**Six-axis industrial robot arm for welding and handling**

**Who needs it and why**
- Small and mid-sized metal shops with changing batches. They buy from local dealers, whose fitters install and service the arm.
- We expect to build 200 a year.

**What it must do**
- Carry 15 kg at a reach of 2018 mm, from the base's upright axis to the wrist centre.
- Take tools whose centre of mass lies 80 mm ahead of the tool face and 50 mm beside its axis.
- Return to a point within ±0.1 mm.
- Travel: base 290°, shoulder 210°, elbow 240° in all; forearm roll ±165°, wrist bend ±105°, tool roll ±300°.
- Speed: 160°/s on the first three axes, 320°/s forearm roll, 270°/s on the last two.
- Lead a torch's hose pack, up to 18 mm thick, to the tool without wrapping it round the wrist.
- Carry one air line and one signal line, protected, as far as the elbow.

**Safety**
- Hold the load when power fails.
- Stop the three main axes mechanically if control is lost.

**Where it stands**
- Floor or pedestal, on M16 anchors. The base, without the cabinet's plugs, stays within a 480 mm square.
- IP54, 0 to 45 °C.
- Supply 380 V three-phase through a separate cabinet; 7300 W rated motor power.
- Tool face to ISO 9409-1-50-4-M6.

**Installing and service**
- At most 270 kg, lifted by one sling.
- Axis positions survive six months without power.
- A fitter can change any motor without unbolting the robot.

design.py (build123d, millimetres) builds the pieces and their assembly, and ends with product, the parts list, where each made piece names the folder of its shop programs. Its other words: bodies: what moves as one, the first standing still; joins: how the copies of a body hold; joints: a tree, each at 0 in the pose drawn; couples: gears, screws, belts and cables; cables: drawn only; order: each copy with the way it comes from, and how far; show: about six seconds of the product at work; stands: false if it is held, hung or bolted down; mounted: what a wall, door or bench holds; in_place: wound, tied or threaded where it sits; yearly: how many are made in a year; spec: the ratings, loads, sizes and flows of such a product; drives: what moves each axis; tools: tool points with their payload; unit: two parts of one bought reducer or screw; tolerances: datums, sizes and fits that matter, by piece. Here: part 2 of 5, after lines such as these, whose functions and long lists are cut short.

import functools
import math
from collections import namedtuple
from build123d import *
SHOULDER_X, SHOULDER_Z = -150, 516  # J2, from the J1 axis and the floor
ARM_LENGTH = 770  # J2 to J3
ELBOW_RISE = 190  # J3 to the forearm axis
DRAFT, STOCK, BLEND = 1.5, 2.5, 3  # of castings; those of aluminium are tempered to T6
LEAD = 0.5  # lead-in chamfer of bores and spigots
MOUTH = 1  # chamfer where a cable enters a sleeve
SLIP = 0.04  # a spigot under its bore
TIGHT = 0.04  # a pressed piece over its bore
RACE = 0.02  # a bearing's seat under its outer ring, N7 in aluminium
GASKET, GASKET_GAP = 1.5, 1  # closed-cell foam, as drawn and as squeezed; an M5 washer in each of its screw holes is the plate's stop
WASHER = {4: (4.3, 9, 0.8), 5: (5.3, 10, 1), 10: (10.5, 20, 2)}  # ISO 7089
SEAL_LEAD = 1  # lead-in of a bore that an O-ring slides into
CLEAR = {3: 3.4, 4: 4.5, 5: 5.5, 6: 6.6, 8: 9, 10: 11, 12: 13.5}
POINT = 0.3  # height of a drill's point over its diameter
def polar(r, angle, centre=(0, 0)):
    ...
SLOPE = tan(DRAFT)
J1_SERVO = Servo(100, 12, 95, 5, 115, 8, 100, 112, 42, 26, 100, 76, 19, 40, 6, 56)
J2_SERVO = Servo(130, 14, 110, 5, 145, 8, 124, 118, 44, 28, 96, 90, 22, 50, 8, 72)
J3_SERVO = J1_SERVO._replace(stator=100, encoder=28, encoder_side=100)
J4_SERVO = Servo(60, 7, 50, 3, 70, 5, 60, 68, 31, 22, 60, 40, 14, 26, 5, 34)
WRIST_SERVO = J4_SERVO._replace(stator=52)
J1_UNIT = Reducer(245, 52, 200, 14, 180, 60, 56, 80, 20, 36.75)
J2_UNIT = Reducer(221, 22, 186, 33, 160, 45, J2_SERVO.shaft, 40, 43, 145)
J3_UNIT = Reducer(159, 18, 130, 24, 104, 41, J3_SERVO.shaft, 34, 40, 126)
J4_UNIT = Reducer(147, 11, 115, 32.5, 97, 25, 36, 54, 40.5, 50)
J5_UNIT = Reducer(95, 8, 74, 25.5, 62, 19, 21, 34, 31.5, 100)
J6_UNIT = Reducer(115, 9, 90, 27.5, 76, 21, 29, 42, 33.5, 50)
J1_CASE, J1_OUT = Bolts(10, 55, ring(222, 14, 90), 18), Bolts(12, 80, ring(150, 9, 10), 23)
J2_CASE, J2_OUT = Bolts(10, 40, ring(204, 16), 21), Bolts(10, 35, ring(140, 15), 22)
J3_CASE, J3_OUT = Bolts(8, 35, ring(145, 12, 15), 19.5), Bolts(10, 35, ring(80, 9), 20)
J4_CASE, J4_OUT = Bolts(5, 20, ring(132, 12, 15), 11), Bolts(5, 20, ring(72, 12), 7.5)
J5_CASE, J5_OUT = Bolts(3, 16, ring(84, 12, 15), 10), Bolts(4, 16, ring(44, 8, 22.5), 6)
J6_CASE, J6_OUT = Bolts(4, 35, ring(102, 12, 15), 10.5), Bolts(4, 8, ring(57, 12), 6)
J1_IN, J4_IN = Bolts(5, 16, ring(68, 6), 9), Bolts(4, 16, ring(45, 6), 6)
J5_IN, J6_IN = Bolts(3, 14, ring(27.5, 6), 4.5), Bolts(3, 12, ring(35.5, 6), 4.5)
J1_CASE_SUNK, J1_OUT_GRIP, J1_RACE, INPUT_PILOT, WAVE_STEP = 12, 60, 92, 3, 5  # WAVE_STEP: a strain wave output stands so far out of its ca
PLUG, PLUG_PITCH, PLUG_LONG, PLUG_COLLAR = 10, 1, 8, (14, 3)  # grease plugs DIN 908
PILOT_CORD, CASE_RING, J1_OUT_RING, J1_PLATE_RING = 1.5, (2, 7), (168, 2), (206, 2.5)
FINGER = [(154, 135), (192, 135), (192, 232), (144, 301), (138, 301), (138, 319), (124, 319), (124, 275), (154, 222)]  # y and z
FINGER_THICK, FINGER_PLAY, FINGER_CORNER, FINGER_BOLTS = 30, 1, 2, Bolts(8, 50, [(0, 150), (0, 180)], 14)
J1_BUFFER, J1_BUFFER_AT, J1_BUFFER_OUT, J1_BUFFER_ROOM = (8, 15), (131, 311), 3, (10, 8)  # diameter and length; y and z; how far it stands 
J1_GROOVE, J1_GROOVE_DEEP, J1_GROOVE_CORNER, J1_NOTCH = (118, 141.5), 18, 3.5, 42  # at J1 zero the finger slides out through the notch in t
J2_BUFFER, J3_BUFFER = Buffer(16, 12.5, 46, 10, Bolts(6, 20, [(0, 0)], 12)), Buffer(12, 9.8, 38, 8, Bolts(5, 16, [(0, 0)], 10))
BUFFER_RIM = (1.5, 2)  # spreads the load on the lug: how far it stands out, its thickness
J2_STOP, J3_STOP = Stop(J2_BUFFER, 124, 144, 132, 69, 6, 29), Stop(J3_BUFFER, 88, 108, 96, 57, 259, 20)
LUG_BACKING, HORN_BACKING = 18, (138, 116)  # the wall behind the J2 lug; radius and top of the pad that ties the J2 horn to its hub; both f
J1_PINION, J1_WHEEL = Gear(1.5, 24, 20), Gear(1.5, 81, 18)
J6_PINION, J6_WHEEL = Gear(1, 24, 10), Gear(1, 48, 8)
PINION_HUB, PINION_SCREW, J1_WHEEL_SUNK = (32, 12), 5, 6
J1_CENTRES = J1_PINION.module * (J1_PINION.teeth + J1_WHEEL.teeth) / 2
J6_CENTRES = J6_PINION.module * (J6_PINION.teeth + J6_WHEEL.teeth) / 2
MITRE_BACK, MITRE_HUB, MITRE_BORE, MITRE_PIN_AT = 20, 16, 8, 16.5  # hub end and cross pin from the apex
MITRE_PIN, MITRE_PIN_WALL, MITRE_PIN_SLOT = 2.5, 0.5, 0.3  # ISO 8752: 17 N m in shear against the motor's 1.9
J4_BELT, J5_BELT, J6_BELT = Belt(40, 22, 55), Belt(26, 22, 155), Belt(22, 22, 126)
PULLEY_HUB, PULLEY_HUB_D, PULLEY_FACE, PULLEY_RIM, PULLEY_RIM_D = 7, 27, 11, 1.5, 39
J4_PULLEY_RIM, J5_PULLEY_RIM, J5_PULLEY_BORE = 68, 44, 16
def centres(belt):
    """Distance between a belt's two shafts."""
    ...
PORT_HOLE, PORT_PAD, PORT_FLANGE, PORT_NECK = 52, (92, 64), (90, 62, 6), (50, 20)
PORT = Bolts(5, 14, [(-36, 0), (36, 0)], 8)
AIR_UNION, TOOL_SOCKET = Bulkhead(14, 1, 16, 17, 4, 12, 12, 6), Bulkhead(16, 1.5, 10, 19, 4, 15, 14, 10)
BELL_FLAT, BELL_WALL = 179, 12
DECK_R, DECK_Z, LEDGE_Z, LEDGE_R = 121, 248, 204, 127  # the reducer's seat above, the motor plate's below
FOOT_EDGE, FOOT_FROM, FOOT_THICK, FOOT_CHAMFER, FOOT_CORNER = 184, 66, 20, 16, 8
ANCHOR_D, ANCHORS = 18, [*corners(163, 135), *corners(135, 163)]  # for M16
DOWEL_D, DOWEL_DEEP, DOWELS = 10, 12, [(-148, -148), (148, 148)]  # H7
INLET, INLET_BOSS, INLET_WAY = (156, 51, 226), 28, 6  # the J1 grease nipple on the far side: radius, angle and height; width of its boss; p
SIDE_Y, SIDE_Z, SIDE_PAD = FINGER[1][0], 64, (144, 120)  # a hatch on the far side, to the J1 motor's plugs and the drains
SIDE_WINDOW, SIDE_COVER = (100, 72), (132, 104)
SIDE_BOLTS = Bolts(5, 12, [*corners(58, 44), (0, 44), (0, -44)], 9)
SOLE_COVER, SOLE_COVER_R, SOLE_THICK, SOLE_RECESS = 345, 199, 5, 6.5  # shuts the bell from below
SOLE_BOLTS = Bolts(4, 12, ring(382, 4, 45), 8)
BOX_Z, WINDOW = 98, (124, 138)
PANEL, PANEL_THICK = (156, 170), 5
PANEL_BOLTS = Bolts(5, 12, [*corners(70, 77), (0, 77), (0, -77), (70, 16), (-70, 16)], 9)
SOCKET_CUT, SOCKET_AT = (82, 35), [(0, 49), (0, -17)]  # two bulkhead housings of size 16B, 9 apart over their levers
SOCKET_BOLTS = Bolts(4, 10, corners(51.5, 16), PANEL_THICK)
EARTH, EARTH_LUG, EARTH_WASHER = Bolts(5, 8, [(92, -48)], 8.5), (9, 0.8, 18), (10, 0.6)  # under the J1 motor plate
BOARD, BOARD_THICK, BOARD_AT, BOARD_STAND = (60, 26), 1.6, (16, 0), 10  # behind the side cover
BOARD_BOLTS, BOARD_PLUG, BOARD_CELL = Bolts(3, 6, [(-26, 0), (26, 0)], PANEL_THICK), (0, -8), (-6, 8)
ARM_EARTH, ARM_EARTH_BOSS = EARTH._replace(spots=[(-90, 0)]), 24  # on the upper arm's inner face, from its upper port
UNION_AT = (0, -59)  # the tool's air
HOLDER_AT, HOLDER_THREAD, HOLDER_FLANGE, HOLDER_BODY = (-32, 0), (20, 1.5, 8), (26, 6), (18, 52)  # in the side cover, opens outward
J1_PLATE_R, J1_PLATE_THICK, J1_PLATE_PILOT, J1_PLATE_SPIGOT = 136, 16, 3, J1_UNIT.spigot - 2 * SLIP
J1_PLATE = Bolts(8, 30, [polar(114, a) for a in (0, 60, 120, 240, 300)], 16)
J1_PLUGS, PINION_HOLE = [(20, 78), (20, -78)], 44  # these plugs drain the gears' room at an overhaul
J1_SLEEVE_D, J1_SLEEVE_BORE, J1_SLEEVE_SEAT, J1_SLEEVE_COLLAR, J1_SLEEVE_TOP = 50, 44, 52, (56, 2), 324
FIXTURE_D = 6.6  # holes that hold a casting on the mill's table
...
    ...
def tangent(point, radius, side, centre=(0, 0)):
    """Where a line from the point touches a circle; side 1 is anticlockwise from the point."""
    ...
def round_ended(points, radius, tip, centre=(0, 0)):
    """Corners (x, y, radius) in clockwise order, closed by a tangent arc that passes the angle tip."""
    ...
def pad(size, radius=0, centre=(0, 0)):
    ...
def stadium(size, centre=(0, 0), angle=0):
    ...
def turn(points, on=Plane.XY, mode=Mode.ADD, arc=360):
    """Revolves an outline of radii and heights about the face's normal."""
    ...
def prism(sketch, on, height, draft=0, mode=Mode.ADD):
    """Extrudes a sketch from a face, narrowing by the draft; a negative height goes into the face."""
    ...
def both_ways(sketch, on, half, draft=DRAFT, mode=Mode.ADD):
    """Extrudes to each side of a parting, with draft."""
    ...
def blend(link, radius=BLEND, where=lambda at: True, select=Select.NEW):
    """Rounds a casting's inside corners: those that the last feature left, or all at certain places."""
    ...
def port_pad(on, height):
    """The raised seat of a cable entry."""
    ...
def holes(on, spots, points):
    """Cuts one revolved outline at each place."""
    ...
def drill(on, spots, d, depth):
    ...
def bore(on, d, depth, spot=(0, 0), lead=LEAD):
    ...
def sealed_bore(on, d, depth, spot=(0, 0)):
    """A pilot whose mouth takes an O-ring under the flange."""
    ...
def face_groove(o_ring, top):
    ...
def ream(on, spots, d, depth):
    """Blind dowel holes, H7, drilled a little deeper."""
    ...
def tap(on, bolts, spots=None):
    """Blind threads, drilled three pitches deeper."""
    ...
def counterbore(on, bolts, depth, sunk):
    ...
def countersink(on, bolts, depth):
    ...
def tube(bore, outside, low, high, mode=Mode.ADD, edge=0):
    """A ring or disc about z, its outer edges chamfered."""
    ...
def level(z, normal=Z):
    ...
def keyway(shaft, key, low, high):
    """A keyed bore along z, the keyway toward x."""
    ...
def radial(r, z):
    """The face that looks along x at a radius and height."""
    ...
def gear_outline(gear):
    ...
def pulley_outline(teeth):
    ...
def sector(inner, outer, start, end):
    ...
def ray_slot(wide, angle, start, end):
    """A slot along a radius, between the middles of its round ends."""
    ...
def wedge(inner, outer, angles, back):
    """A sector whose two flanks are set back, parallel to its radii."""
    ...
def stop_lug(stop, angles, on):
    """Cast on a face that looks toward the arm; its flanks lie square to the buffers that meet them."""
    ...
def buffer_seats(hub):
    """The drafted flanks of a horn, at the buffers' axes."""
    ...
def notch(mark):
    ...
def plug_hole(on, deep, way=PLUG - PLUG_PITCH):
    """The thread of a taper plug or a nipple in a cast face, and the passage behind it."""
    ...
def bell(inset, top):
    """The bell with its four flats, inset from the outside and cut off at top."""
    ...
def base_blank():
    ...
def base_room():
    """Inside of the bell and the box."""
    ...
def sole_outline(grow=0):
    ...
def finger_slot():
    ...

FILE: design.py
def make_base():
    with BuildPart() as base:
        add(base_blank())
        add(base_room(), mode=Mode.SUBTRACT)
        bore(BASE_TOP, J1_UNIT.spigot, DECK_Z - LEDGE_Z, lead=SEAL_LEAD)
        tap(BASE_TOP, J1_CASE)
        drill(BASE_TOP, BASE_FIXTURE, FIXTURE_D, DECK_Z - LEDGE_Z)
        tap(BASE_LEDGE, J1_PLATE)
        tap(BASE_REAR, PANEL_BOLTS)
        prism(sole_outline(1), BASE_SOLE, -SOLE_RECESS, mode=Mode.SUBTRACT)
        tap(BASE_RECESS, SOLE_BOLTS)
        drill(BASE_SOLE, ANCHORS, ANCHOR_D, FOOT_THICK)
        ream(BASE_SOLE, DOWELS, DOWEL_D, DOWEL_DEEP)
        tap(BASE_SIDE, SIDE_BOLTS)
        prism(finger_slot(), FINGER_SEAT, SIDE_Y - FINGER[0][0], mode=Mode.SUBTRACT)
        drill(FINGER_SEAT, FINGER_BOLTS.spots, FINGER_BOLTS.size, FINGER_BOLTS.depth)
        ream(BASE_SHOULDER, [J1_ZERO], J1_PIN, J1_ZERO_DEEP)
        plug_hole(BASE_INLET, INLET[0] - J1_UNIT.spigot / 2 + INLET_WAY, INLET_WAY)
        tap_drill = PLUG - PLUG_PITCH
        holes(BASE_INLET, [(0, 0)], [(0, 0), (tap_drill / 2, 0), (tap_drill / 2, -VENT_DEEP - 3 * PLUG_PITCH), (0, -VENT_DEEP - 3 * PLUG_PITCH - POINT * tap_drill)])
    return base.part


# ================================================================ turntable
def motor_recess(r, high=100):
    """Cast round a motor's flange."""
    return [(0, STOCK), (r - 2, STOCK), (r, STOCK + 2), (r + 1.5 * SLOPE * high, high), (0, high)]


def far_side(inset):
    """What lies between the cheek's near and far faces."""
    edge = [(y - inset, z) for y, z in CHEEK_FAR]
    with BuildPart() as slab:
        extrude(Plane.YZ * outline([*edge, (inset - CHEEK_NEAR, edge[-1][1]), (inset - CHEEK_NEAR, edge[0][1])]), 300, both=True)
    return slab.part


@functools.cache
def turntable_blank():
    sole, (r, top) = DISC[0][1], DISC[-1]
    with BuildPart() as table:
        both_ways(round_ended(CHEEK, CHEEK_R, 110, (SHOULDER_X, SHOULDER_Z)), Plane.XZ, CHEEK_FAR[-1][0] + 2, 1.2)
        turn([(0, -CHEEK_NEAR), (CHEEK_RING, -CHEEK_NEAR), (CHEEK_RING + SLOPE * CHEEK_NEAR, 0), (CHEEK_R - 2, 10), (0, 10)], face((SHOULDER_X, 0, SHOULDER_Z), Y))
        add(far_side(0), mode=Mode.INTERSECT)
        with BuildPart(mode=Mode.PRIVATE) as disc:
            turn([(0, sole), *DISC, (0, top)])
            extrude(Plane.YZ * outline([(0, top), (2 * r, top - 2 * r * SLOPE), (2 * r, sole), (-2 * r, sole), (-2 * r, top - 2 * r * SLOPE)]), 2 * r, both=True, mode=Mode.INTERSECT)
        add(disc.part)
        turn([(0, 0), (J2_SEAT_R, 0), (J2_SEAT_R + 1, -6), (0, -6)], TURN_NEAR)  # seat of the J2 reducer
        turn(motor_recess(J2_RECESS_R), TURN_FAR, Mode.SUBTRACT)
        port_pad(TURN_PORT_FACE, 36)
        blend(table, 2.5)
        stop_lug(J2_STOP, J2_LUG, TURN_NEAR.offset(J2_SEAT_Y + CHEEK_NEAR))
        blend(table, 2.5, select=Select.LAST)
    return table.part


@functools.cache
def turntable_room():
    """The harness's way from the J1 bore to the port on the far side."""
    with BuildPart() as room:
        extrude(Plane.XZ * outline(CHEEK_ROOM, 6), CHEEK_FAR[-1][0], both=True)
        add(far_side(CHEEK_WALL), mode=Mode.INTERSECT)
        prism(wedge(J2_SEAT_R, J2_STOP.outer, J2_LUG, J2_BUFFER.foot), TURN_NEAR.offset(J2_SEAT_Y + CHEEK_NEAR), -LUG_BACKING, mode=Mode.SUBTRACT)
        turn([(0, 0), (TURN_BORE / 2, 0), (TURN_BORE / 2, -60), (0, -60)], TURN_SOLE)
        turn([(0, 0), (PORT_HOLE / 2, 0), (PORT_HOLE / 2, -50), (0, -50)], TURN_PORT_FACE)
    return room.part


def j1_groove(corner=J1_GROOVE_CORNER):
    """What the J1 stop sweeps: a ring, less the lug."""
    inner, outer = J1_GROOVE
    with BuildSketch() as groove:
        Circle(outer)
        Circle(inner, mode=Mode.SUBTRACT)
        add(wedge(inner - 1, outer + 1, J1_LUG, FINGER_THICK / 2 + J1_BUFFER_OUT), mode=Mode.SUBTRACT)
        fillet(groove.vertices().filter_by(lambda at: at.Y > inner / 2), corner)
    return groove.sketch


def j1_notch():
    return pad((J1_NOTCH, J1_NOTCH), 8.5, (0, -J1_GROOVE[0] - 2 - J1_NOTCH / 2))


def make_turntable():
    wall = J2_MOTOR_Y - J2_SEAT_Y
    with BuildPart() as table:
        add(turntable_blank())
        add(turntable_room(), mode=Mode.SUBTRACT)
        bore(TURN_SOLE, J1_UNIT.output, TURN_SEAT.origin.Z - TURN_SOLE.origin.Z)
        bore(TURN_SEAT, J1_SEAL[1], SEAL_SEAT)
        tap(TURN_SEAT, J1_OUT, flipped(J1_OUT.spots))
        for room in (j1_groove(), j1_notch()):
            prism(room, TURN_SOLE, -J1_GROOVE_DEEP, mode=Mode.SUBTRACT)
        drill(TURN_SOLE, flipped([J1_ZERO]), J1_PIN, DISC[2][1] - DISC[0][1])
        notch(TURN_ZERO)
        prism(stadium((VENT_AT[0] + VENT_WAY[0], VENT_WAY[0]), polar(VENT_AT[0] / 2, -VENT_AT[1]), -VENT_AT[1]), TURN_SEAT, -VENT_WAY[1], mode=Mode.SUBTRACT)
        plug_hole(TURN_VENT, TURN_VENT.origin.Z - TURN_SEAT.origin.Z)
        bore(TURN_NEAR, J2_UNIT.spigot, J2_UNIT.depth + GREASE_GAP, lead=SEAL_LEAD)
        tap(TURN_NEAR, J2_CASE)
        drill(TURN_FAR.offset(STOCK), [(0, 0)], J2_SPOT, STOCK)
        sealed_bore(TURN_FAR, J2_SERVO.pilot, wall)
        drill(TURN_FAR, servo_spots(J2_SERVO), J2_SERVO.screw, wall)
        drill(TURN_FAR, J2_PLUGS, PLUG, wall)
        tap(TURN_PORT_FACE, PORT)
    return table.part


# ================================================================ upper arm
def arm_half_section(row, inset=0):
    _, side, shoulder, top_half, top = row
    return [(side + SLOPE * (shoulder - ARM_INNER) - inset, ARM_INNER + inset), (side - inset, shoulder - 0.4 * inset), (top_half - 0.4 * inset, top - inset)]


def arm_section(row, inset=0):
    half = arm_half_section(row, inset)
    return Plane.YZ.offset(row[0]) * outline([*half, *[(-y, z) for y, z in reversed(half)]], inset / 2)


def arm_row(x):
    a, b = next((a, b) for a, b in zip(ARM_ROWS, ARM_ROWS[1:]) if a[0] <= x <= b[0])
    return tuple(p + (q - p) * (x - a[0]) / (b[0] - a[0]) for p, q in zip(a, b))


def hub_pocket(inset=0):
    r, end, half = HUB_POCKET_R - inset, HUB_POCKET_END - inset, HUB_POCKET_HALF - inset
    with BuildSketch() as pocket:
        with BuildLine():
            ThreePointArc((0, r), (-r, 0), (0, -r))
            FilletPolyline((0, -r), (end / 2, -r), (end, -half), (end, half), (end / 2, r), (0, r), radius=10 - inset)
        make_face()
    return pocket.sketch


@functools.cache
def arm_blank():
    top = ARM_ROWS[2][4]
    with BuildPart() as arm:
        loft([arm_section(row) for row in ARM_ROWS], ruled=True)
        for row, side in ((ARM_ROWS[0], Y), (ARM_ROWS[-1], -Y)):  # round ends
            half = arm_half_section(row)
            turn([(0, ARM_INNER), *half, (0, half[-1][1])], face((row[0], 0, 0), Z, side), arc=180)
        for x, (inner, outer, low, high), well in ((0, J2_SKIRT, J2_WELL), (ARM_LENGTH, J3_SKIRT, J3_WELL)):  # skirts over the reducers
            hub = face((x, 0, 0), Z)
            turn([(0, low), (outer, low), (outer + SLOPE * (ARM_INNER - low), ARM_INNER), (outer, high - 2), (outer - 2, high), (0, high)], hub)
            turn([(0, low), (inner + SLOPE * (well - low), low), (inner, well), (0, well)], hub, Mode.SUBTRACT)
        for hub in HUBS:  # horns of the stops
            stop, (inner, _, low, _) = hub.stop, hub.skirt
            horn = wedge(inner + 2, stop.outer, (stop.angle - stop.half, stop.angle + stop.half), stop.buffer.long / 2 - SLOPE * (ARM_INNER - stop.height))
            prism(horn, face((hub.inside.origin.X, 0, ARM_INNER), Z), low - ARM_INNER, DRAFT)
        for port in ARM_PORT_FACES:
            port_pad(port, ARM_PORT_RISE)
        prism(hub_pocket(-1), Plane.XY.offset(top), HUB_CAST - top, DRAFT, Mode.SUBTRACT)
        blend(arm, where=lambda at: math.isclose(at.Z, HUB_CAST), select=Select.ALL)
        prism(outline([*RAMP_POCKET, *reversed(flipped(RAMP_POCKET))], 4), Plane.XY.offset(top), ARM_ROWS[-1][4] - top, DRAFT, Mode.SUBTRACT)
        blend(arm, where=lambda at: at.Z > ARM_ROWS[-1][4] - 1, select=Select.LAST)
    return arm.part


@functools.cache
def arm_room():
    """Inside of the beam, with the harness's two ports."""
    with BuildPart() as room:
        loft([arm_section(row, ARM_WALL) for row in (arm_row(ARM_ROOM[0]), ARM_ROWS[3], arm_row(ARM_ROOM[1]))], ruled=True)
        tube(0, 2 * J2_SKIRT[1], 0, J2_FACE + ARM_WALL, Mode.SUBTRACT)
        prism(sector(J2_SPOT_D / 2, HORN_BACKING[0], J2_STOP.angle - J2_STOP.half, J2_STOP.angle + J2_STOP.half), Plane.XY, HORN_BACKING[1], mode=Mode.SUBTRACT)
        drill(ARM_EARTH_FACE, ARM_EARTH.spots, ARM_EARTH_BOSS, 2 * ARM_WALL)
        for port in ARM_PORT_FACES:
            prism(stadium(PORT_PAD), port, -2 * ARM_WALL, mode=Mode.SUBTRACT)
            turn([(0, 0), (PORT_HOLE / 2, 0), (PORT_HOLE / 2, -3 * ARM_WALL), (0, -3 * ARM_WALL)], port)
    return room.part


def hub_relief(hub):
    for on in (hub.inside.offset(-hub.sunk), hub.outside):
        holes(on, [(0, 0)], [(0, RELIEF_DEEP), (hub.relief / 2 + RELIEF_DEEP, RELIEF_DEEP), (hub.relief / 2 - RELIEF_DEEP, -RELIEF_DEEP), (0, -RELIEF_DEEP)])


def make_upper_arm():
    with BuildPart() as arm:
        add(arm_blank())
        add(arm_room(), mode=Mode.SUBTRACT)
        split(bisect_by=Plane.YZ.offset(-GATE_FLAT))
        for hub in HUBS:
            floor = hub.outside.origin.Z - hub.inside.origin.Z - hub.sunk
            bore(hub.inside, hub.unit.output, hub.sunk)
            drill(hub.outside.offset(ARM_INNER), [(0, 0)], hub.spot, ARM_INNER)
            hub_relief(hub)
            drill(hub.outside, hub.screws.spots, CLEAR[hub.screws.size], floor)
            drill(hub.outside, hub.fixture, FIXTURE_D, floor)
            drill(hub.outside, [(0, 0)], HUB_HOLE, floor)
            tap(hub.outside, hub.cap)
            for seat in buffer_seats(hub):
                tap(seat, hub.stop.buffer.screw)
        for port in ARM_PORT_FACES:
            tap(port, PORT)
        tap(ARM_EARTH_FACE, ARM_EARTH)
        for mark in ARM_ZEROS:
            notch(mark)
    return arm.part


# ================================================================ elbow
def hatch(drop=HATCH_DROP):
    with BuildSketch() as opening:
        Circle(HATCH_R)
        add(pad((2 * HATCH_HALF, drop), 4, (0, -drop / 2)))
    return opening.sketch


def shelf():
    """An arch over the J4 pulley."""
    with BuildSketch() as arch:
        Circle(BARREL_R - BARREL_WALL / 2)
        Circle(SHELF_BORE / 2, mode=Mode.SUBTRACT)
        split(bisect_by=Plane.XZ.offset(SHELF_DROP), keep=Keep.BOTTOM)
    return arch.sketch


@functools.cache
def elbow_blank():
    long = BARREL_REAR - BARREL_FRONT
    (x0, x1), (z0, z1) = BLOCK_X, BLOCK_Z
    with BuildPart() as elbow:
        both_ways(round_ended(WEB, J3_BOSS_R, -45), Plane.XZ, WEB_HALF, 1.2)
        turn([(0, 0), (BARREL_R, 0), (BARREL_R, -long), (0, -long)], ELBOW_FRONT)
        with BuildSketch(ELBOW_REAR) as saddle:  # blends the barrel into the web
            Circle(BARREL_R - 0.2)
            add(pad((2 * WEB_HALF - 0.4, REAR_DROP), 0, (0, -REAR_DROP / 2)))
            fillet(saddle.vertices().filter_by(lambda corner: -REAR_DROP + 1 < corner.Y < 0), WEB_BLEND)
        extrude(amount=WEB[1][0] + WEB[1][2] - BARREL_REAR)
        both_ways(pad((KEEL[1] - KEEL[0], KEEL[3] - KEEL[2]), 3, ((KEEL[0] + KEEL[1]) / 2, (KEEL[2] + KEEL[3]) / 2)), Plane.XZ, KEEL[4])
        for x in PAD_X:  # round-ended pads for a wire feeder
            with BuildPart(mode=Mode.PRIVATE) as feeder:
                both_ways(pad((PAD_LONG, 30), 2, (x, ELBOW_RISE + BARREL_R + PAD_HIGH - 15)), Plane.XZ, PAD_HALF + 1)
                prism(stadium((2 * PAD_HALF, PAD_LONG + 1), (x, 0), 90), ELBOW_TOP.offset(1), -32, mode=Mode.INTERSECT)
            add(feeder.part)
        for start, end, top, half in WEB_PADS:
            both_ways(pad((end - start, 16), 2, ((start + end) / 2, top - 8)), Plane.XZ, half)
        both_ways(pad((EYE_X, EYE_PAD[0]), 3, (EYE_X / 2 + 4, 0)), Plane.XZ, EYE_PAD[1])  # seat of the eye bolt
        split(bisect_by=ELBOW_EYE, keep=Keep.BOTTOM)
        stop_lug(J3_STOP, J3_LUG, Plane.XZ)
        side = Plane.XZ.offset(WEB_HALF - 12)
        prism(pad((x1 - x0, z1 - z0), 5, ((x0 + x1) / 2, (z0 + z1) / 2)), side, BLOCK_Y - WEB_HALF + 12, DRAFT)
        for x in (x0 + RIB_W / 2 + 0.5, x1 - RIB_W / 2 - 0.5):
            prism(pad((RIB_W, z0 - RIB_FOOT + 20), 3, (x, (z0 + RIB_FOOT) / 2 + 10)), side, RIB_Y - WEB_HALF + 12, DRAFT)
        prism(stadium(BUMP[2:], BUMP[:2]), side, RIB_Y - WEB_HALF + 15, DRAFT)
        with BuildSketch(mode=Mode.PRIVATE) as arch:
            with Locations(((x0 + x1) / 2, BUMP_BOSS[1])):
                Circle(BUMP_BOSS[0])
            split(bisect_by=Plane.XZ.offset(-BUMP[1]), keep=Keep.BOTTOM)
        prism(arch.sketch, side, 30, DRAFT)
        turn([(0, 0), (J3_SEAT_R, 0), (J3_SEAT_R + 1, -5), (0, -5)], ELBOW_NEAR)  # seat of the J3 reducer
        turn(motor_recess(J3_RECESS_R), ELBOW_FAR, Mode.SUBTRACT)
        port_pad(ELBOW_PORT_FACE, 20)
        prism(pad([size + 4 for size in TWIN[:2]], 4), ELBOW_TWIN.offset(-40), 40, DRAFT)
        turn([(0, 2), (SIGHT_BOSS / 2, 2), (SIGHT_BOSS / 2 + 1, -SIGHT_DEEP), (0, -SIGHT_DEEP)], ELBOW_SIGHT)
    return elbow.part


@functools.cache
def elbow_room():
    """Room of the J4 motor and belt."""
    inner, deep = BARREL_R - BARREL_WALL, BARREL_REAR - BARREL_FRONT - J4_UNIT.depth
    with BuildPart() as room:
        turn([(0, -HATCH_LIP), (HATCH_R, -HATCH_LIP), (inner, -HATCH_LIP - 10), (inner, -deep), (0, -deep)], ELBOW_REAR)
        prism(hatch(), ELBOW_REAR, -HATCH_LIP)
        prism(hatch(CHANNEL_DROP), ELBOW_REAR.offset(-HATCH_LIP), 4 + HATCH_LIP - deep)
        prism(pad((JACK_BOSS[0], JACK.depth), 3, (0, BARREL_R - JACK.depth / 2)), ELBOW_SHELF, JACK_BOSS[1], mode=Mode.SUBTRACT)
        prism(shelf(), ELBOW_SHELF.offset(STOCK), J4_UNIT.depth - J4_SHELF - STOCK, mode=Mode.SUBTRACT)
        prism(sector(1, J4_UNIT.spigot / 2 + 1, -20, 200), ELBOW_SHELF.offset(J4_UNIT.depth - J4_SHELF), RELIEF_DEEP)
        turn([(0, 0), (PORT_HOLE / 2, 0), (PORT_HOLE / 2, -22), (0, -22)], ELBOW_PORT_FACE)
    return room.part


def web_pocket():
    """Lightens the web from the far side."""
    with BuildPart() as pocket:
        prism(outline(WEB_POCKET, 6), Plane.XZ.offset(-WEB_HALF), 2 * WEB_HALF - WEB_FLOOR, 2)
        r, deep = ARCH_ROOM[0] / 2, ARCH_ROOM[1]
        turn([(0, 0), (r, 0), (r - 1, deep - BLEND), (r - 1 - BLEND, deep), (0, deep)], face((sum(BLOCK_X) / 2, WEB_FLOOR - WEB_HALF, BUMP_BOSS[1]), -Y))
    return pocket.part


def make_elbow_housing():
    wall = J3_MOTOR_Y - J3_SEAT_Y
    with BuildPart() as elbow:
        add(elbow_blank())
        add([elbow_room(), web_pocket()], mode=Mode.SUBTRACT)
        drill(ELBOW_SHELF.offset(STOCK), [(0, 0)], SHELF_SPOT, STOCK)
        tap(ELBOW_SHELF, J4_PLATE)
        tap(ELBOW_TOP, PAD_BOLTS)
        tap(ELBOW_EYE, EYE_BOLT)
        prism(pad((2 * BARREL_R, 2 * REAR_DROP + 1)), ELBOW_REAR, 10, mode=Mode.SUBTRACT)
        drill(ELBOW_FAR.offset(STOCK), [(0, 0)], J3_SPOT, STOCK)
        bore(ELBOW_NEAR, J3_UNIT.spigot, J3_UNIT.depth + 2 * GREASE_GAP, lead=SEAL_LEAD)
        tap(ELBOW_NEAR, J3_CASE)
        sealed_bore(ELBOW_FAR, J3_SERVO.pilot, wall)
        drill(ELBOW_FAR, servo_spots(J3_SERVO), J3_SERVO.screw, wall - J3_UNIT.depth)
        drill(ELBOW_FAR, J3_PLUGS, PLUG, wall - J3_UNIT.depth)
        bore(ELBOW_FRONT, J4_UNIT.spigot, J4_UNIT.depth)
        tap(ELBOW_FRONT, J4_CASE)
        prism(pad(NOSE_POCKET, NOSE_CORNER, (0, NOSE_Z - ELBOW_RISE)), ELBOW_FRONT, BARREL_FRONT - NOSE_FLOOR, mode=Mode.SUBTRACT)
        tap(ELBOW_REAR, REAR_BOLTS)
        tap(ELBOW_PORT_FACE, PORT)
        tap(ELBOW_TWIN, TWIN_SCREW)
        size, pitch, long = SIGHT_THREAD
        drill(ELBOW_SIGHT.offset(2), [(0, 0)], SIGHT_BOSS + 2, 2)
        drill(ELBOW_SIGHT, [(0, 0)], size, long + pitch)
        drill(ELBOW_SIGHT, [(0, 0)], size - pitch, SIGHT_DEEP)
        drill(ELBOW_JACK, JACK.spots, JACK.size, JACK.depth + STOCK)
        notch(ELBOW_ZERO)
        notch(BARREL_ZERO)
    return elbow.part


# ================================================================ forearm tube
def tube_inside():
    inner = TUBE_R - TUBE_WALL
    groove, top = TUBE_GROOVE[0] / 2, TUBE_FLANGE + TUBE_GROOVE[1]
    return [(TUBE_BORE / 2, TUBE_FLANGE), (groove, TUBE_FLANGE), (groove, top), (inner, top + 8), (inner, TUBE_MOUTH_Z - 10), (TUBE_MOUTH / 2, TUBE_MOUTH_Z)]


def tube_recess():
    """From the skirt's edge inward: over the J4 unit's flange and body, its output as pilot, the sleeve's flange."""
    (r0, z0), (r1, z1) = TUBE_RECESS
    pilot, seat, sleeve = J4_UNIT.output / 2, J4_UNIT.height, J4_SLEEVE[2] / 2
    return [(r0, ROOT_COLLAR[0][1]), (r0, z0), (r1, z0), (r1, z1), (pilot + LEAD, z1), (pilot, z1 + LEAD), (pilot, seat),
            (sleeve, seat), (sleeve, seat + J4_SLEEVE[3]), (TUBE_BORE / 2, seat + J4_SLEEVE[3])]


def make_forearm_tube():
    front = face((0, 0, TUBE_END), Z)
    with BuildPart() as forearm:
        turn([*tube_recess(), *tube_inside(), (TUBE_MOUTH / 2, TUBE_END - LEAD), (TUBE_MOUTH / 2 + LEAD, TUBE_END), *FORK_COLLAR[::-1], *ROOT_COLLAR[::-1]])
        drill(face((0, 0, TUBE_FLANGE), Z), J4_OUT.spots, CLEAR[J4_OUT.size], TUBE_FLANGE - J4_UNIT.height)
        tap(front, FORK_BOLTS)
        ream(front, [FORK_PIN_AT], FORK_PIN, FORK_PIN_DEEP)
        notch(TUBE_ZERO)
        prism(pad((HOSE_FLAT_LONG, 2 * TUBE_R)), TUBE_HOSE, TUBE_WALL, mode=Mode.SUBTRACT)
        tap(TUBE_HOSE, HOSE_BOLTS)
    return forearm.part

# ================================================================ fork
@functools.cache
def cover_outline(grow=0, corner=POCKET_CORNER):
    """The cranked outline of a fork cover, grown all round: round at the wrist, raised at the root."""
    r, chain = COVER_R + grow, [Vector(x, z) for x, z, _ in COVER]
    chain.append(Vector(tangent(COVER[-1][:2], COVER_R, -1)))
    ways = [(b - a).normalized() for a, b in zip(chain, chain[1:])]
    normals = [Z.cross(way) for way in ways]
    aside = chain[0].dot(normals[0]) + grow
    neck = normals[0] * aside + ways[0] * math.sqrt(r ** 2 - aside ** 2)
    bends = [neck, *[at + (a + b) * grow / (1 + a.dot(b)) for at, a, b in zip(chain[1:], normals, normals[1:])]]
    foot = chain[-1] + normals[-1] * grow
    with BuildSketch() as cover:
        with BuildLine():
            ThreePointArc(neck, (-r, 0), foot)
            Polyline(foot, *bends[::-1])
        make_face()
        for at, (_, _, radius) in zip(bends, COVER):
            fillet(cover.vertices().sort_by_distance(at)[0], max(abs(radius + grow), corner))
    return cover.sketch


@functools.cache
def fork_blank():
    """The fork before its gap is cored out."""
    with BuildPart() as fork:
        both_ways(round_ended(FORK_OUTLINE, FORK_R, 180), Plane.XZ, FORK_BODY, 1.2)
        fillet([edge for side in (0, -1) for edge in fork.faces().sort_by(Axis.Y)[side].edges()], FORK_EDGE)
        both_ways(cover_outline(FORK_RIM), Plane.XZ, FORK_SIDE, 1.2)
        blend(fork)
        split(bisect_by=FORK_REAR, keep=Keep.BOTTOM)
        for side in (1, -1):  # belt pockets
            extrude(Plane.XZ.offset(side * FORK_FLOOR) * cover_outline(-POCKET_INSET), side * 20, mode=Mode.SUBTRACT)
    return fork.part


@functools.cache
def fork_room():
    """The gap between the cheeks and the motors' room behind it."""
    with BuildPart() as room:
        with BuildSketch(Plane.XZ):
            add(rounded(FORK_ROOM))
            add(pad((FORK_ROOT + 90, 190), 0, (FORK_ROOT / 2 - 45, 0)))
        extrude(amount=FORK_GAP, both=True)
        turn([(0, 0), (J5_BOSS_R, 0), (J5_BOSS_R + J5_BOSS_BEVEL, -J5_BOSS_BEVEL), (J5_BOSS_R + 2, -10), (0, -10)], face((0, J5_SEAT_Y, 0), Y), Mode.SUBTRACT)
        for top in FORK_HOSES:
            prism(pad((2 * FORK_BODY, HOSE_RIB[0])), top, -HOSE_RIB[1], mode=Mode.SUBTRACT)
    return room.part


def make_fork():
    wall, (_, outside, _, shoulder) = FORK_FLOOR - FORK_GAP, CHEEK_BEARING
    spigot = (TUBE_MOUTH - SLIP) / 2
    with BuildPart() as fork:
        add(fork_blank())
        add(fork_room(), mode=Mode.SUBTRACT)
        turn([(0, 0), (spigot, 0), (spigot, FORK_SPIGOT - LEAD), (spigot - LEAD, FORK_SPIGOT), (0, FORK_SPIGOT)], FORK_REAR)
        drill(FORK_REAR.offset(FORK_SPIGOT), [(0, 0)], FORK_BORE, FORK_SPIGOT + FORK_BACK)
        drill(FORK_REAR, FORK_BOLTS.spots, FORK_HOLE, FORK_BACK)
        drill(FORK_REAR.offset(-FORK_GRIP), FORK_BOLTS.spots, FORK_SPOT, 4)
        ream(FORK_REAR, [FORK_PIN_AT], *FORK_PIN_HOLE)
        bore(FORK_NEAR, J5_UNIT.spigot, FORK_FLOOR + J5_SEAT_Y)
        drill(FORK_NEAR, J5_CASE.spots, J5_CASE.size, FORK_FLOOR + J5_SEAT_Y)
        drill(FORK_FAR, [(0, 0)], outside - 5, wall)
        drill(FORK_FAR.offset(FORK_SIDE - FORK_FLOOR), [(0, 0)], CHEEK_WAY, FORK_SIDE - FORK_FLOOR)
        bore(FORK_FAR, outside - RACE, FORK_FLOOR - shoulder)
        notch(FORK_ZERO)
        for top in FORK_HOSES:
            tap(top, HOSE_BOLTS)
        for side, seen, motor in ((FORK_NEAR, list, J5_MOTOR), (FORK_FAR, flipped, J6_MOTOR)):
            prism(pad(MOTOR_WINDOW, 5.5, seen([motor])[0]), side, -wall, mode=Mode.SUBTRACT)
            drill(side, seen(shifted(WRIST_PLATE_BOLTS.spots, motor)), WRIST_PLATE_BOLTS.size, wall)
            drill(side, seen(END_CAP_PINS.spots), END_CAP_PINS.size, wall)
            tap(side.offset(FORK_SIDE - FORK_FLOOR), COVER_BOLTS, seen(COVER_BOLTS.spots))
    return fork.part


def cover_dish(wall):
    """The raised middle of a cover, a wall under its outside; z = 0 is the underside of its flange."""
    with BuildPart() as dish:
        extrude(cover_outline(-POCKET_INSET + 0.5 - wall, POCKET_CORNER + COVER_WALL - wall), COVER_TOP - FORK_SIDE - COVER_GAP - wall, taper=COVER_DRAFT)
        fillet(dish.faces().sort_by(Axis.Z)[-1].edges(), 1 + COVER_WALL - wall)
    return dish.part


def make_near_cover():
    with BuildPart() as cover:
        extrude(cover_outline(), COVER_WALL)
        add(cover_dish(0))
        add(cover_dish(COVER_WALL), mode=Mode.SUBTRACT)
        drill(level(COVER_WALL), COVER_BOLTS.spots, COVER_HOLE, COVER_WALL)
    return cover.part


def make_far_cover():
    with BuildPart() as cover:
        mirror(make_near_cover(), about=Plane.XZ)
    return cover.part


# ================================================================ wrist body
@functools.cache
def wrist_blank():
    with BuildPart() as wrist:
        for y0, y1 in ((FAR_EAR, WRIST_HALF + 3), (NEAR_EAR[0] - 3, NEAR_EAR[1])):
            with BuildPart(mode=Mode.PRIVATE) as ear:
                both_ways(pad((y1 - y0, 4 * WRIST_R), 0, ((y0 + y1) / 2, 0)), Plane.YZ, WRIST_R + 1)
                with BuildSketch(Plane.XZ):
                    Circle(WRIST_R)
                    Polygon(polar(WRIST_R - 0.2, 15), (40, 56), (-40, 56), polar(WRIST_R - 0.2, 165), align=None)
                extrude(amount=WRIST_R + 3, both=True, mode=Mode.INTERSECT)
            add(ear.part)
        side = [(WRIST_R, WRIST_FLARE), (J6_UNIT.flange / 2, WRIST_SEAT)]
        with BuildPart(mode=Mode.PRIVATE) as body:
            turn([(0, WRIST_TOP[0][1] - 2), *WRIST_TOP, *side, (0, WRIST_SEAT)])
            facet = outline([(WRIST_R - FACET, 0), *shifted(side, (-FACET, 0)), (WRIST_FLARE, WRIST_SEAT), (WRIST_FLARE, 0)])
            for angle in FACETS:
                extrude(Plane.XZ.rotated((0, 0, angle)) * facet, WRIST_R / 2, both=True, mode=Mode.SUBTRACT)
        add(body.part)
        blend(wrist, where=lambda at: at.Y > 0)
    return wrist.part


def retainer_room():
    return pad(RETAINER_ROOM, 5.5, (0, J6_CENTRES + RETAINER_FORK[2] + 1 - RETAINER_ROOM[1] / 2))


def make_wrist_body():
    shaft = (0, J6_CENTRES)
    with BuildPart() as wrist:
        add(wrist_blank())
        prism(pad((2 * WRIST_FLARE,) * 2), WRIST_FAR, 10, mode=Mode.SUBTRACT)
        with BuildSketch(WRIST_NEAR):  # clears the J5 unit
            Circle(EAR_RELIEF + 12)
        extrude(amount=30, mode=Mode.SUBTRACT)
        bore(WRIST_NEAR, J5_UNIT.output, J5_FACE - NEAR_EAR[0])
        drill(WRIST_NEAR, [(0, 0)], 30, J5_FACE - NEAR_EAR[0] + 2)
        drill(WRIST_NEAR, J5_OUT.spots, CLEAR[J5_OUT.size], NEAR_EAR[1] - NEAR_EAR[0])
        sealed_bore(WRIST_FAR, EAR_BORE, WRIST_HALF - FAR_EAR - EAR_CAP)
        drill(WRIST_FAR, [(0, 0)], EAR_SEAT, WRIST_HALF - EAR_SPOT_Y)
        tap(WRIST_FAR, TRUNNION)
        bore(WRIST_END, J6_UNIT.spigot, J6_UNIT.depth)
        drill(WRIST_END, [(0, 0)], WHEEL_ROOM[0], WRIST_SEAT - WHEEL_ROOM[1])
        drill(WRIST_END, [(0, 0)], J6_SLEEVE[0], WRIST_SEAT - WRIST_TOP[0][1] + 4)
        drill(WRIST_END, [shaft], PINION_ROOM, WRIST_SEAT - RETAINER_Z)
        prism(retainer_room(), RETAINER_SEAT, WRIST_SEAT - RETAINER_Z, mode=Mode.SUBTRACT)
        bore(RETAINER_SEAT, SHAFT_BEARING[1], SHAFT_BEARING[2] + 2 * SHIM[2], shaft)
        drill(WRIST_END, [shaft], MITRE_WAY, WRIST_SEAT - EAR_BORE / 2 + 4)
        tap(RETAINER_SEAT, RETAINER_BOLTS)
        drill(RETAINER_SEAT, [GREASE_WAY_AT], GREASE_WAY, RETAINER_Z - EAR_BORE / 4)
        for on in (WRIST_INLET, WRIST_OUTLET):
            plug_hole(on, WRIST_R - WHEEL_ROOM[0] / 2 + 1)
        tap(WRIST_END, J6_CASE)
        notch(EAR_ZERO)
        notch(WRIST_ZERO)
    return wrist.part


# ================================================================ small pieces of the base
def make_connector_plate():
    with BuildPart() as plate:
        prism(pad(PANEL, 6), Plane.XY, PANEL_THICK)
        top = level(PANEL_THICK)
        for at in SOCKET_AT:
            prism(pad(SOCKET_CUT, 2, at), top, -PANEL_THICK, mode=Mode.SUBTRACT)
            drill(top, shifted(SOCKET_BOLTS.spots, at), SOCKET_BOLTS.size, PANEL_THICK)
        drill(top, [UNION_AT], AIR_UNION.size, PANEL_THICK)
        drill(HARNESS_FACE, PORT.spots, PORT.size, PANEL_THICK)
        drill(top, PANEL_BOLTS.spots, CLEAR[PANEL_BOLTS.size], PANEL_THICK)
    return plate.part


def make_side_cover():
    with BuildPart() as cover:
        prism(pad(SIDE_COVER, 6), Plane.XY, PANEL_THICK)
        top = level(PANEL_THICK)
        drill(top, [HOLDER_AT], HOLDER_THREAD[0], PANEL_THICK)
        drill(BOARD_FACE, BOARD_BOLTS.spots, BOARD_BOLTS.size, PANEL_THICK)
        drill(top, SIDE_BOLTS.spots, CLEAR[SIDE_BOLTS.size], PANEL_THICK)
    return cover.part


def gasket(outside, inside, bolts=None, hole=WASHER[5][1], thick=GASKET):
    with BuildPart() as seal:
        prism(outside, Plane.XY, thick)
        prism(inside, Plane.XY, thick, mode=Mode.SUBTRACT)
        if bolts:
            drill(level(thick), bolts.spots, hole, thick)
    return seal.part


def make_connector_gasket():
    return gasket(pad(PANEL, 6), pad(WINDOW, 10), PANEL_BOLTS)


def make_side_gasket():
    return gasket(pad(SIDE_COVER, 6), pad(SIDE_WINDOW, 10), SIDE_BOLTS)


def make_port_gasket():
    with BuildSketch() as hole:
        Circle(PORT_HOLE / 2 - 1)
    return gasket(stadium(PORT_FLANGE[:2]), hole.sketch, PORT)


def make_base_cover():
    with BuildPart() as cover:
        prism(sole_outline(), Plane.XY, SOLE_THICK)
        countersink(level(SOLE_THICK), SOLE_BOLTS, SOLE_THICK)
    return cover.part


def make_base_gasket():
    return gasket(sole_outline(), Sketch(bell(BELL_WALL, FOOT_THICK).faces().sort_by(Axis.Z)[:1]).mirror(Plane.XY), SOLE_BOLTS)


def make_battery_board():
    with BuildPart() as board:
        prism(pad(BOARD), Plane.XY, BOARD_THICK)
        drill(level(BOARD_THICK), BOARD_BOLTS.spots, BOARD_BOLTS.size + 0.2, BOARD_THICK)
    return board.part


def make_j1_motor_plate():
    """z = 0 is its underside, which takes the motor."""
    thick, top, pilot = J1_PLATE_THICK, J1_PLATE_THICK + J1_PLATE_PILOT, J1_PLATE_SPIGOT / 2
    motor = (-J1_CENTRES, 0)
    with BuildPart() as plate:
        turn([(0, 0), (J1_PLATE_R, 0), (J1_PLATE_R, thick), (pilot, thick), (pilot, top - LEAD), (pilot - LEAD, top), (0, top)])
        bore(PLATE_UNDER, J1_SLEEVE_SEAT, top)
        sealed_bore(PLATE_UNDER, J1_SERVO.pilot, J1_SERVO.high + 1, motor)
        drill(PLATE_UNDER, [motor], PINION_HOLE, top)
        face_groove(J1_PLATE_RING, thick)
        drill(PLATE_UNDER, servo_spots(J1_SERVO, motor), J1_SERVO.screw, top)
        drill(PLATE_UNDER, J1_PLATE.spots, CLEAR[J1_PLATE.size], top)
        drill(PLATE_UNDER, J1_PLUGS, PLUG, top)
        tap(PLATE_UNDER, EARTH)
    return plate.part


def j1_sleeve_outside():
    """From the collar up: pressed seat, then the track of the lip seal."""
    (collar, under), seat, track = J1_SLEEVE_COLLAR, (J1_SLEEVE_SEAT + 1.5 * TIGHT) / 2, J1_SLEEVE_D / 2
    step, top = J1_PLATE_THICK + J1_PLATE_PILOT, J1_SLEEVE_TOP - J1_PLATE_Z
    return [(collar / 2, -under), (collar / 2, 0), (seat, 0), (seat, step - 2), (track, step), (track, top - 4), (track - 1.5, top)]


def make_j1_sleeve():
    outside, r = j1_sleeve_outside(), J1_SLEEVE_BORE / 2
    low, high = outside[0][1], outside[-1][1]
    with BuildPart() as sleeve:
        turn([(r, low + MOUTH), (r + MOUTH, low), *outside, (r + MOUTH, high), (r, high - MOUTH)])
    return sleeve.part


def make_j1_pinion():
    hub, long = PINION_HUB
    with BuildPart() as pinion:
        prism(gear_outline(J1_PINION), Plane.XY, J1_PINION.width)
        tube(0, hub, -long, 0)
        keyway(J1_SERVO.shaft, J1_SERVO.key, -long, J1_PINION.width)
        drill(radial(hub / 2, -long / 2), [(0, 0)], PINION_SCREW, hub / 2)
    return pinion.part


def make_j1_centre_gear():
    """z = 0 lies on the reducer's input."""
    web = J1_WHEEL.width - INPUT_PILOT
    with BuildPart() as gear:
        prism(gear_outline(J1_WHEEL), level(-web), J1_WHEEL.width)
        bore(level(INPUT_PILOT), J1_UNIT.input, INPUT_PILOT)
        drill(Plane.XY, [(0, 0)], J1_UNIT.bore, web)
        counterbore(level(-web, -Z), J1_IN, web, J1_WHEEL_SUNK)
    return gear.part


# ================================================================ stops
FINGER_PLACE = Plane.YZ.offset(-FINGER_THICK / 2).location  # the finger's x and y are the base's y and z


def on_finger(on):
    """A face of the base, in the finger's coordinates."""
    return Plane(FINGER_PLACE.inverse() * on.location)


def make_j1_stop_finger():
    (d, long), (wide, deep) = J1_BUFFER, J1_BUFFER_ROOM
    with BuildPart() as finger:
        prism(outline(FINGER, FINGER_CORNER), Plane.XY, FINGER_THICK)
        drill(on_finger(FINGER_BACK), FINGER_BOLTS.spots, CLEAR[FINGER_BOLTS.size], SIDE_Y - FINGER[0][0])
        for flank in FINGER_FLANKS:
            drill(on_finger(flank), [(0, 0)], d, long - J1_BUFFER_OUT)
            drill(on_finger(flank), [(0, 0)], wide, deep)
    return finger.part


def buffer_outside(buffer):
    """z = 0 lies on the horn."""
    r, (out, thick) = buffer.outside / 2, BUFFER_RIM
    return [(r - LEAD, 0), (r, LEAD), (r, buffer.long - thick - out), (r + out, buffer.long - thick), (r + out, buffer.long)]


def crush_buffer(buffer):
    with BuildPart() as cup:
        turn([(0, 0), *buffer_outside(buffer), (0, buffer.long)])
        drill(level(buffer.long), [(0, 0)], buffer.bore, buffer.long - buffer.foot)
        drill(level(buffer.foot), [(0, 0)], CLEAR[buffer.screw.size], buffer.foot)
    return cup.part


def make_j2_buffer():
    return crush_buffer(J2_BUFFER)


def make_j3_buffer():
    return crush_buffer(J3_BUFFER)


# ================================================================ hub caps, in the arm's heights
def make_shoulder_cap():
    top = CAP_Z + CAP_THICK + CAP_RIB_HIGH
    with BuildPart() as cap:
        with BuildSketch() as ribs:
            with PolarLocations(HUB_POCKET_END / 2, len(J2_CAP.spots)):
                Rectangle(HUB_POCKET_END, CAP_RIB)
            fillet(ribs.vertices().filter_by(lambda corner: math.hypot(corner.X, corner.Y) < CAP_RIB), CAP_BLEND)
            add(hub_pocket(CAP_GAP + 1), mode=Mode.INTERSECT)
        prism(ribs.sketch, level(CAP_Z + CAP_THICK), CAP_RIB_HIGH)
        chamfer(cap.faces().sort_by(Axis.Z)[-1].edges(), 2)
        prism(hub_pocket(CAP_GAP), level(CAP_Z), CAP_THICK)
        with Locations(*[(x, y, J2_FLOOR) for x, y in J2_CAP.spots]):
            Cylinder(CAP_POST / 2, CAP_Z - J2_FLOOR, align=(Align.CENTER, Align.CENTER, Align.MIN))
        countersink(level(top), J2_CAP, top - J2_FLOOR)
    return cap.part


def make_elbow_cap():
    top = ARM_ROWS[-1][4]
    with BuildPart() as cap:
        tube(0, J3_SPOT_D - 1, top - CAP_THICK, top)
        with Locations(*[(x, y, J3_FLOOR) for x, y in J3_CAP.spots]):
            Cylinder(CAP_POST / 2, top - J3_FLOOR, align=(Align.CENTER, Align.CENTER, Align.MIN))
        countersink(level(top), J3_CAP, top - J3_FLOOR)
    return cap.part


# ================================================================ small pieces of the elbow
def rear_outline():
    with BuildSketch() as rear:
        Circle(REAR_R)
        add(pad((2 * REAR_HALF, REAR_DROP), 4, (0, -REAR_DROP / 2)))
    return rear.sketch


def make_rear_plate():
    with BuildPart() as plate:
        prism(rear_outline(), Plane.XY, REAR_THICK)
        drill(level(REAR_THICK), REAR_BOLTS.spots, CLEAR[REAR_BOLTS.size], REAR_THICK)
        drill(level(REAR_THICK), [REAR_UNION], AIR_UNION.size, REAR_THICK)
        drill(level(REAR_THICK), [REAR_SOCKET], TOOL_SOCKET.size, REAR_THICK)
    return plate.part


def make_rear_gasket():
    return gasket(rear_outline(), hatch(), REAR_BOLTS)


def motor_seat(servo, centre, thick):
    """Pilot and threads of a motor in a plate."""
    drill(level(thick), [centre], servo.pilot + 0.2, thick)
    drill(level(thick), servo_spots(servo, centre), servo.screw, thick)


def slots(bolts, thick, angle):
    for spot in bolts.spots:
        prism(stadium((CLEAR[bolts.size] + 2 * SLOT_PLAY, CLEAR[bolts.size]), spot, angle), Plane.XY, thick, mode=Mode.SUBTRACT)


def make_j4_motor_plate():
    drop = centres(J4_BELT)
    with BuildPart() as plate:
        tube(J4_PLATE_HOLE, 2 * J4_PLATE_R, 0, J4_PLATE_THICK)
        prism(pad((J4_SERVO.flange,) * 2, 4, (0, -drop)), Plane.XY, J4_PLATE_THICK)
        motor_seat(J4_SERVO, (0, -drop), J4_PLATE_THICK)
        slots(J4_PLATE, J4_PLATE_THICK, 90)
    return plate.part


def driven_pulley(belt, unit, bolts, rim, hole):
    """z = 0 lies on the reducer's input."""
    with BuildPart() as pulley:
        prism(pulley_outline(belt.driven), Plane.XY, -PULLEY_FACE)
        tube(0, rim, 0, INPUT_PILOT)
        bore(level(INPUT_PILOT), unit.input, INPUT_PILOT)
        drill(Plane.XY, [(0, 0)], hole, PULLEY_FACE)
        drill(Plane.XY, bolts.spots, CLEAR[bolts.size], PULLEY_FACE)
    return pulley.part


def make_j4_pulley():
    return driven_pulley(J4_BELT, J4_UNIT, J4_IN, J4_PULLEY_RIM, J4_UNIT.bore)


def j4_sleeve_outside():
    """z = 0 lies on the reducer's output; the flange has a tenth of play in the tube."""
    outside, _, flange, thick, behind = J4_SLEEVE
    return [(outside / 2, -J4_UNIT.height - behind), (outside / 2, 0), (flange / 2 - 0.1, 0), (flange / 2 - 0.1, thick - 0.1)]


def make_j4_sleeve():
    outside, r = j4_sleeve_outside(), J4_SLEEVE[1] / 2
    low, high = outside[0][1], outside[-1][1]
    with BuildPart() as sleeve:
        turn([(r, low + MOUTH), (r + MOUTH, low), *outside, (r + MOUTH, high), (r, high - MOUTH)])
    return sleeve.part


# ================================================================ small pieces of the fork
def make_cover_gasket():
    return gasket(cover_outline(), cover_outline(-POCKET_INSET), COVER_BOLTS, COVER_SHOULDER[0], COVER_FOAM)


def make_fork_end_cap():
    """In the fork's coordinates: shuts the motors' room toward the wrist."""
    *size, long = END_CAP_SPIGOT
    with BuildPart() as cap:
        prism(pad(END_CAP, 2), END_CAP_FACE, -END_CAP_THICK)
        prism(pad(size, 2), END_CAP_FACE, long)
        prism(pad([side - 2 * END_CAP_THICK for side in size], 1), END_CAP_FACE, long, mode=Mode.SUBTRACT)
        for x, z in END_CAP_PINS.spots:
            for side in (-1, 1):
                prism(pad(END_CAP_BOSS, 0, (side * (size[0] - END_CAP_BOSS[0]) / 2, z - END_CAP_Z)), END_CAP_FACE, long)
                drill(face((x, side * size[0] / 2, z), Y * side), [(0, 0)], END_CAP_PINS.size + 0.3, END_CAP_BOSS[0] - 2)
    return cap.part


def make_end_cap_gasket():
    """Glued to the cap, and squeezed by 30% between its spigot and the cast walls; drawn free."""
    *size, _ = END_CAP_SPIGOT
    wide, thick = END_CAP_FOAM
    return gasket(pad([side + 2 * wide for side in size], 1), pad(size, 2), thick=thick)


def make_wrist_motor_plate():
    with BuildPart() as plate:
        prism(pad(WRIST_PLATE, 6), Plane.XY, WRIST_PLATE_THICK)
        motor_seat(WRIST_SERVO, (0, 0), WRIST_PLATE_THICK)
        slots(WRIST_PLATE_BOLTS, WRIST_PLATE_THICK, 0)
    return plate.part


def make_j5_pulley():
    return driven_pulley(J5_BELT, J5_UNIT, J5_IN, J5_PULLEY_RIM, J5_PULLEY_BORE)


# ================================================================ small pieces of the wrist
def ear_cap_outside():
    """z = 0 lies on its shoulder in the far ear, z toward the gap between the ears."""
    r, (rim, thick) = (EAR_SEAT + 1.5 * TIGHT) / 2, EAR_CAP_RIM
    return [(r - LEAD, EAR_CAP), (r, EAR_CAP - LEAD), (r, 0), (rim / 2, 0), (rim / 2, -thick)]


def make_ear_cap():
    with BuildPart() as cap:
        turn([(0, EAR_CAP), *ear_cap_outside(), (0, -EAR_CAP_RIM[1])])
    return cap.part


def trunnion_outside():
    """From the pilot outward; z = 0 lies on the far ear."""
    pilot, seat, end = (EAR_BORE - SLIP) / 2, (CHEEK_BEARING[0] - CHEEK_PLAY) / 2, TRUNNION_END - WRIST_HALF
    lip = CHEEK_BEARING[3] + CHEEK_BEARING[2] + CHEEK_FLOAT - WRIST_HALF
    return [(pilot - LEAD, -TRUNNION_PILOT), (pilot, LEAD - TRUNNION_PILOT), (pilot, 0), (seat - LEAD, 0), (seat, LEAD), (seat, lip), (TRUNNION_LIP / 2, lip), (TRUNNION_LIP / 2, end)]


def trunnion_nose():
    """From the flange's face to the end of the seal's seat."""
    r, end = TRUNNION_NOSE[0] / 2, TRUNNION_NOSE[1] - WRIST_HALF
    return [(r, TRUNNION_END - WRIST_HALF), (r, end - LEAD), (r - LEAD, end)]


def make_trunnion():
    end, nose, floor = TRUNNION_END - WRIST_HALF, TRUNNION_NOSE[1] - WRIST_HALF, CROSS_BEARING_Y - SHIM[2] - WRIST_HALF
    with BuildPart() as trunnion:
        turn([(0, -TRUNNION_PILOT), *trunnion_outside(), *trunnion_nose(), (0, nose)])
        drill(level(nose), [(0, 0)], MITRE_WAY, nose + TRUNNION_PILOT)
        bore(level(nose), SHAFT_BEARING[1], nose - floor)
        drill(level(floor + SHAFT_BEARING[2] + 2 * SHIM[2] + CIRCLIP_GROOVE[1]), [(0, 0)], *CIRCLIP_GROOVE)
        counterbore(level(end), TRUNNION, end, TRUNNION_SUNK)
    return trunnion.part


def shaft_nose(shoulder):
    """A wrist shaft from its tip, z from the mitres' apex: the mitre's seat, then the bearing's up to its shoulder."""
    gear, seat = (MITRE_BORE - 0.02) / 2, (SHAFT_BEARING[0] + 0.01) / 2
    return [(gear - LEAD, SHAFT_TIP), (gear, SHAFT_TIP + LEAD), (gear, MITRE_BACK + 0.2), (seat - LEAD, MITRE_BACK + 0.2), (seat, MITRE_BACK + 0.7), (seat, shoulder)]


def pin_hole():
    drill(MITRE_PIN_FACE, [(0, 0)], MITRE_PIN, MITRE_HUB)


def cross_shaft_outside():
    shoulder, end, r = MITRE_BACK + SHAFT_BEARING[2], BELT_Y + PULLEY_FACE / 2 + PULLEY_RIM - J6_CENTRES, (WRIST_SERVO.shaft - 0.02) / 2
    return [*shaft_nose(shoulder), (r, shoulder), (r, end - LEAD), (r - LEAD, end)]


def make_cross_shaft():
    outside, (long, deep, y) = cross_shaft_outside(), CROSS_KEY
    with BuildPart() as shaft:
        turn([(0, SHAFT_TIP), *outside, (0, outside[-1][1])])
        pin_hole()
        prism(stadium((long, WRIST_SERVO.key), angle=90), radial(WRIST_SERVO.shaft / 2, y - J6_CENTRES), -deep, mode=Mode.SUBTRACT)
    return shaft.part


def pinion_shaft_outside():
    shoulder = PINION_BEARING_Z + SHAFT_BEARING[2]
    return [*shaft_nose(shoulder), (SHAFT_NECK / 2, shoulder), (SHAFT_NECK / 2, J6_MESH - J6_PINION.width / 2)]


def make_pinion_shaft():
    outside = pinion_shaft_outside()
    with BuildPart() as shaft:
        turn([(0, SHAFT_TIP), *outside, (0, outside[-1][1])])
        prism(gear_outline(J6_PINION), level(outside[-1][1]), J6_PINION.width)
        pin_hole()
    return shaft.part


def make_bearing_retainer():
    """In the wrist's x and y; it is slid onto the pinion shaft's neck from the side."""
    gap, outside, reach = RETAINER_FORK
    with BuildPart() as retainer:
        with BuildSketch():
            with Locations((0, J6_CENTRES)):
                Circle(outside / 2)
            add(pad(RETAINER, 4, (0, RETAINER_Y)))
            add(ray_slot(gap, 90, J6_CENTRES, J6_CENTRES + outside), mode=Mode.SUBTRACT)
            split(bisect_by=Plane.XZ.offset(-J6_CENTRES - reach), keep=Keep.TOP)
        extrude(amount=RETAINER_THICK)
        drill(level(RETAINER_THICK), RETAINER_BOLTS.spots, CLEAR[RETAINER_BOLTS.size], RETAINER_THICK)
    return retainer.part


def make_j6_gasket():
    """Runs outside the pinion's room."""
    with BuildPart() as seal:
        tube(J6_UNIT.spigot + 0.4, J6_UNIT.flange, 0, J6_GASKET)
        drill(level(J6_GASKET), J6_CASE.spots, CLEAR[J6_CASE.size], J6_GASKET)
    return seal.part

def make_j6_gear():
    """z = 0 lies on the reducer's input."""
    with BuildPart() as gear:
        prism(gear_outline(J6_WHEEL), Plane.XY, -J6_WHEEL.width)
        tube(J6_UNIT.input, J6_COLLAR, 0, INPUT_PILOT)
        drill(Plane.XY, [(0, 0)], J6_UNIT.bore, J6_WHEEL.width)
        drill(Plane.XY, J6_IN.spots, CLEAR[J6_IN.size], J6_WHEEL.width)
    return gear.part


def j6_sleeve_outside():
    """z = 0 lies on the floor of the gears' room."""
    outside, _, collar, thick, end = J6_SLEEVE
    low, high, r, seat = WRIST_TOP[0][1] - WHEEL_ROOM[1], end - WHEEL_ROOM[1], outside / 2, (outside + 1.5 * TIGHT) / 2
    return [(r - LEAD, low), (seat, low + LEAD), (seat, 0), (collar / 2, 0), (collar / 2, thick), (r, thick), (r, high - 3 * LEAD), (r - LEAD, high)]


def make_j6_sleeve():
    outside, r = j6_sleeve_outside(), J6_SLEEVE[1] / 2
    with BuildPart() as sleeve:
        turn([(r, outside[0][1]), *outside, (r, outside[-1][1])])
    return sleeve.part


def make_end_ring():
    """z = 0 lies on the J6 reducer's flange."""
    lip, low = END_RING_LIP
    with BuildPart() as end_ring:
        tube(lip, J6_UNIT.flange, 0, END_RING, edge=LEAD)
        drill(level(0, -Z), [(0, 0)], J6_UNIT.spigot + END_RING_PLAY, low)
        drill(level(END_RING), J6_CASE.spots, CLEAR[J6_CASE.size], END_RING)
    return end_ring.part


def make_flange_hub():
    """z = 0 lies on the reducer's output, which centres it; a lip seal in its bore runs on the sleeve."""
    top = level(HUB_THICK)
    with BuildPart() as hub:
        tube(ISO_BORE, FLANGE_D, -HUB_SKIRT, HUB_THICK)
        bore(level(-HUB_SKIRT, -Z), J6_UNIT.output, HUB_SKIRT)
        bore(top, FLANGE_PILOT[0], FLANGE_PILOT[1] + LEAD)
        bore(top.offset(-FLANGE_PILOT[1] - LEAD), *J6_SEAL[1:])
        drill(top, [FLANGE_PIN_AT], FLANGE_PIN, HUB_THICK)
        counterbore(top, J6_OUT, HUB_THICK, HUB_SUNK)
        drill(top, FLANGE_BOLTS.spots, FLANGE_BOLTS.size, HUB_THICK)
    return hub.part


def flange_outside():
    """z = 0 lies on the hub."""
    pilot, under, top = (FLANGE_PILOT[0] - SLIP) / 2, -FLANGE_PILOT[1], FLANGE_Z - FLANGE_SEAT
    return [(pilot - LEAD, under), (pilot, under + LEAD), (pilot, 0), (FLANGE_D / 2, 0), (FLANGE_D / 2, top - ISO_STEP), (ISO_FACE / 2, top - ISO_STEP),
            (ISO_FACE / 2, top - LEAD), (ISO_FACE / 2 - LEAD, top)]
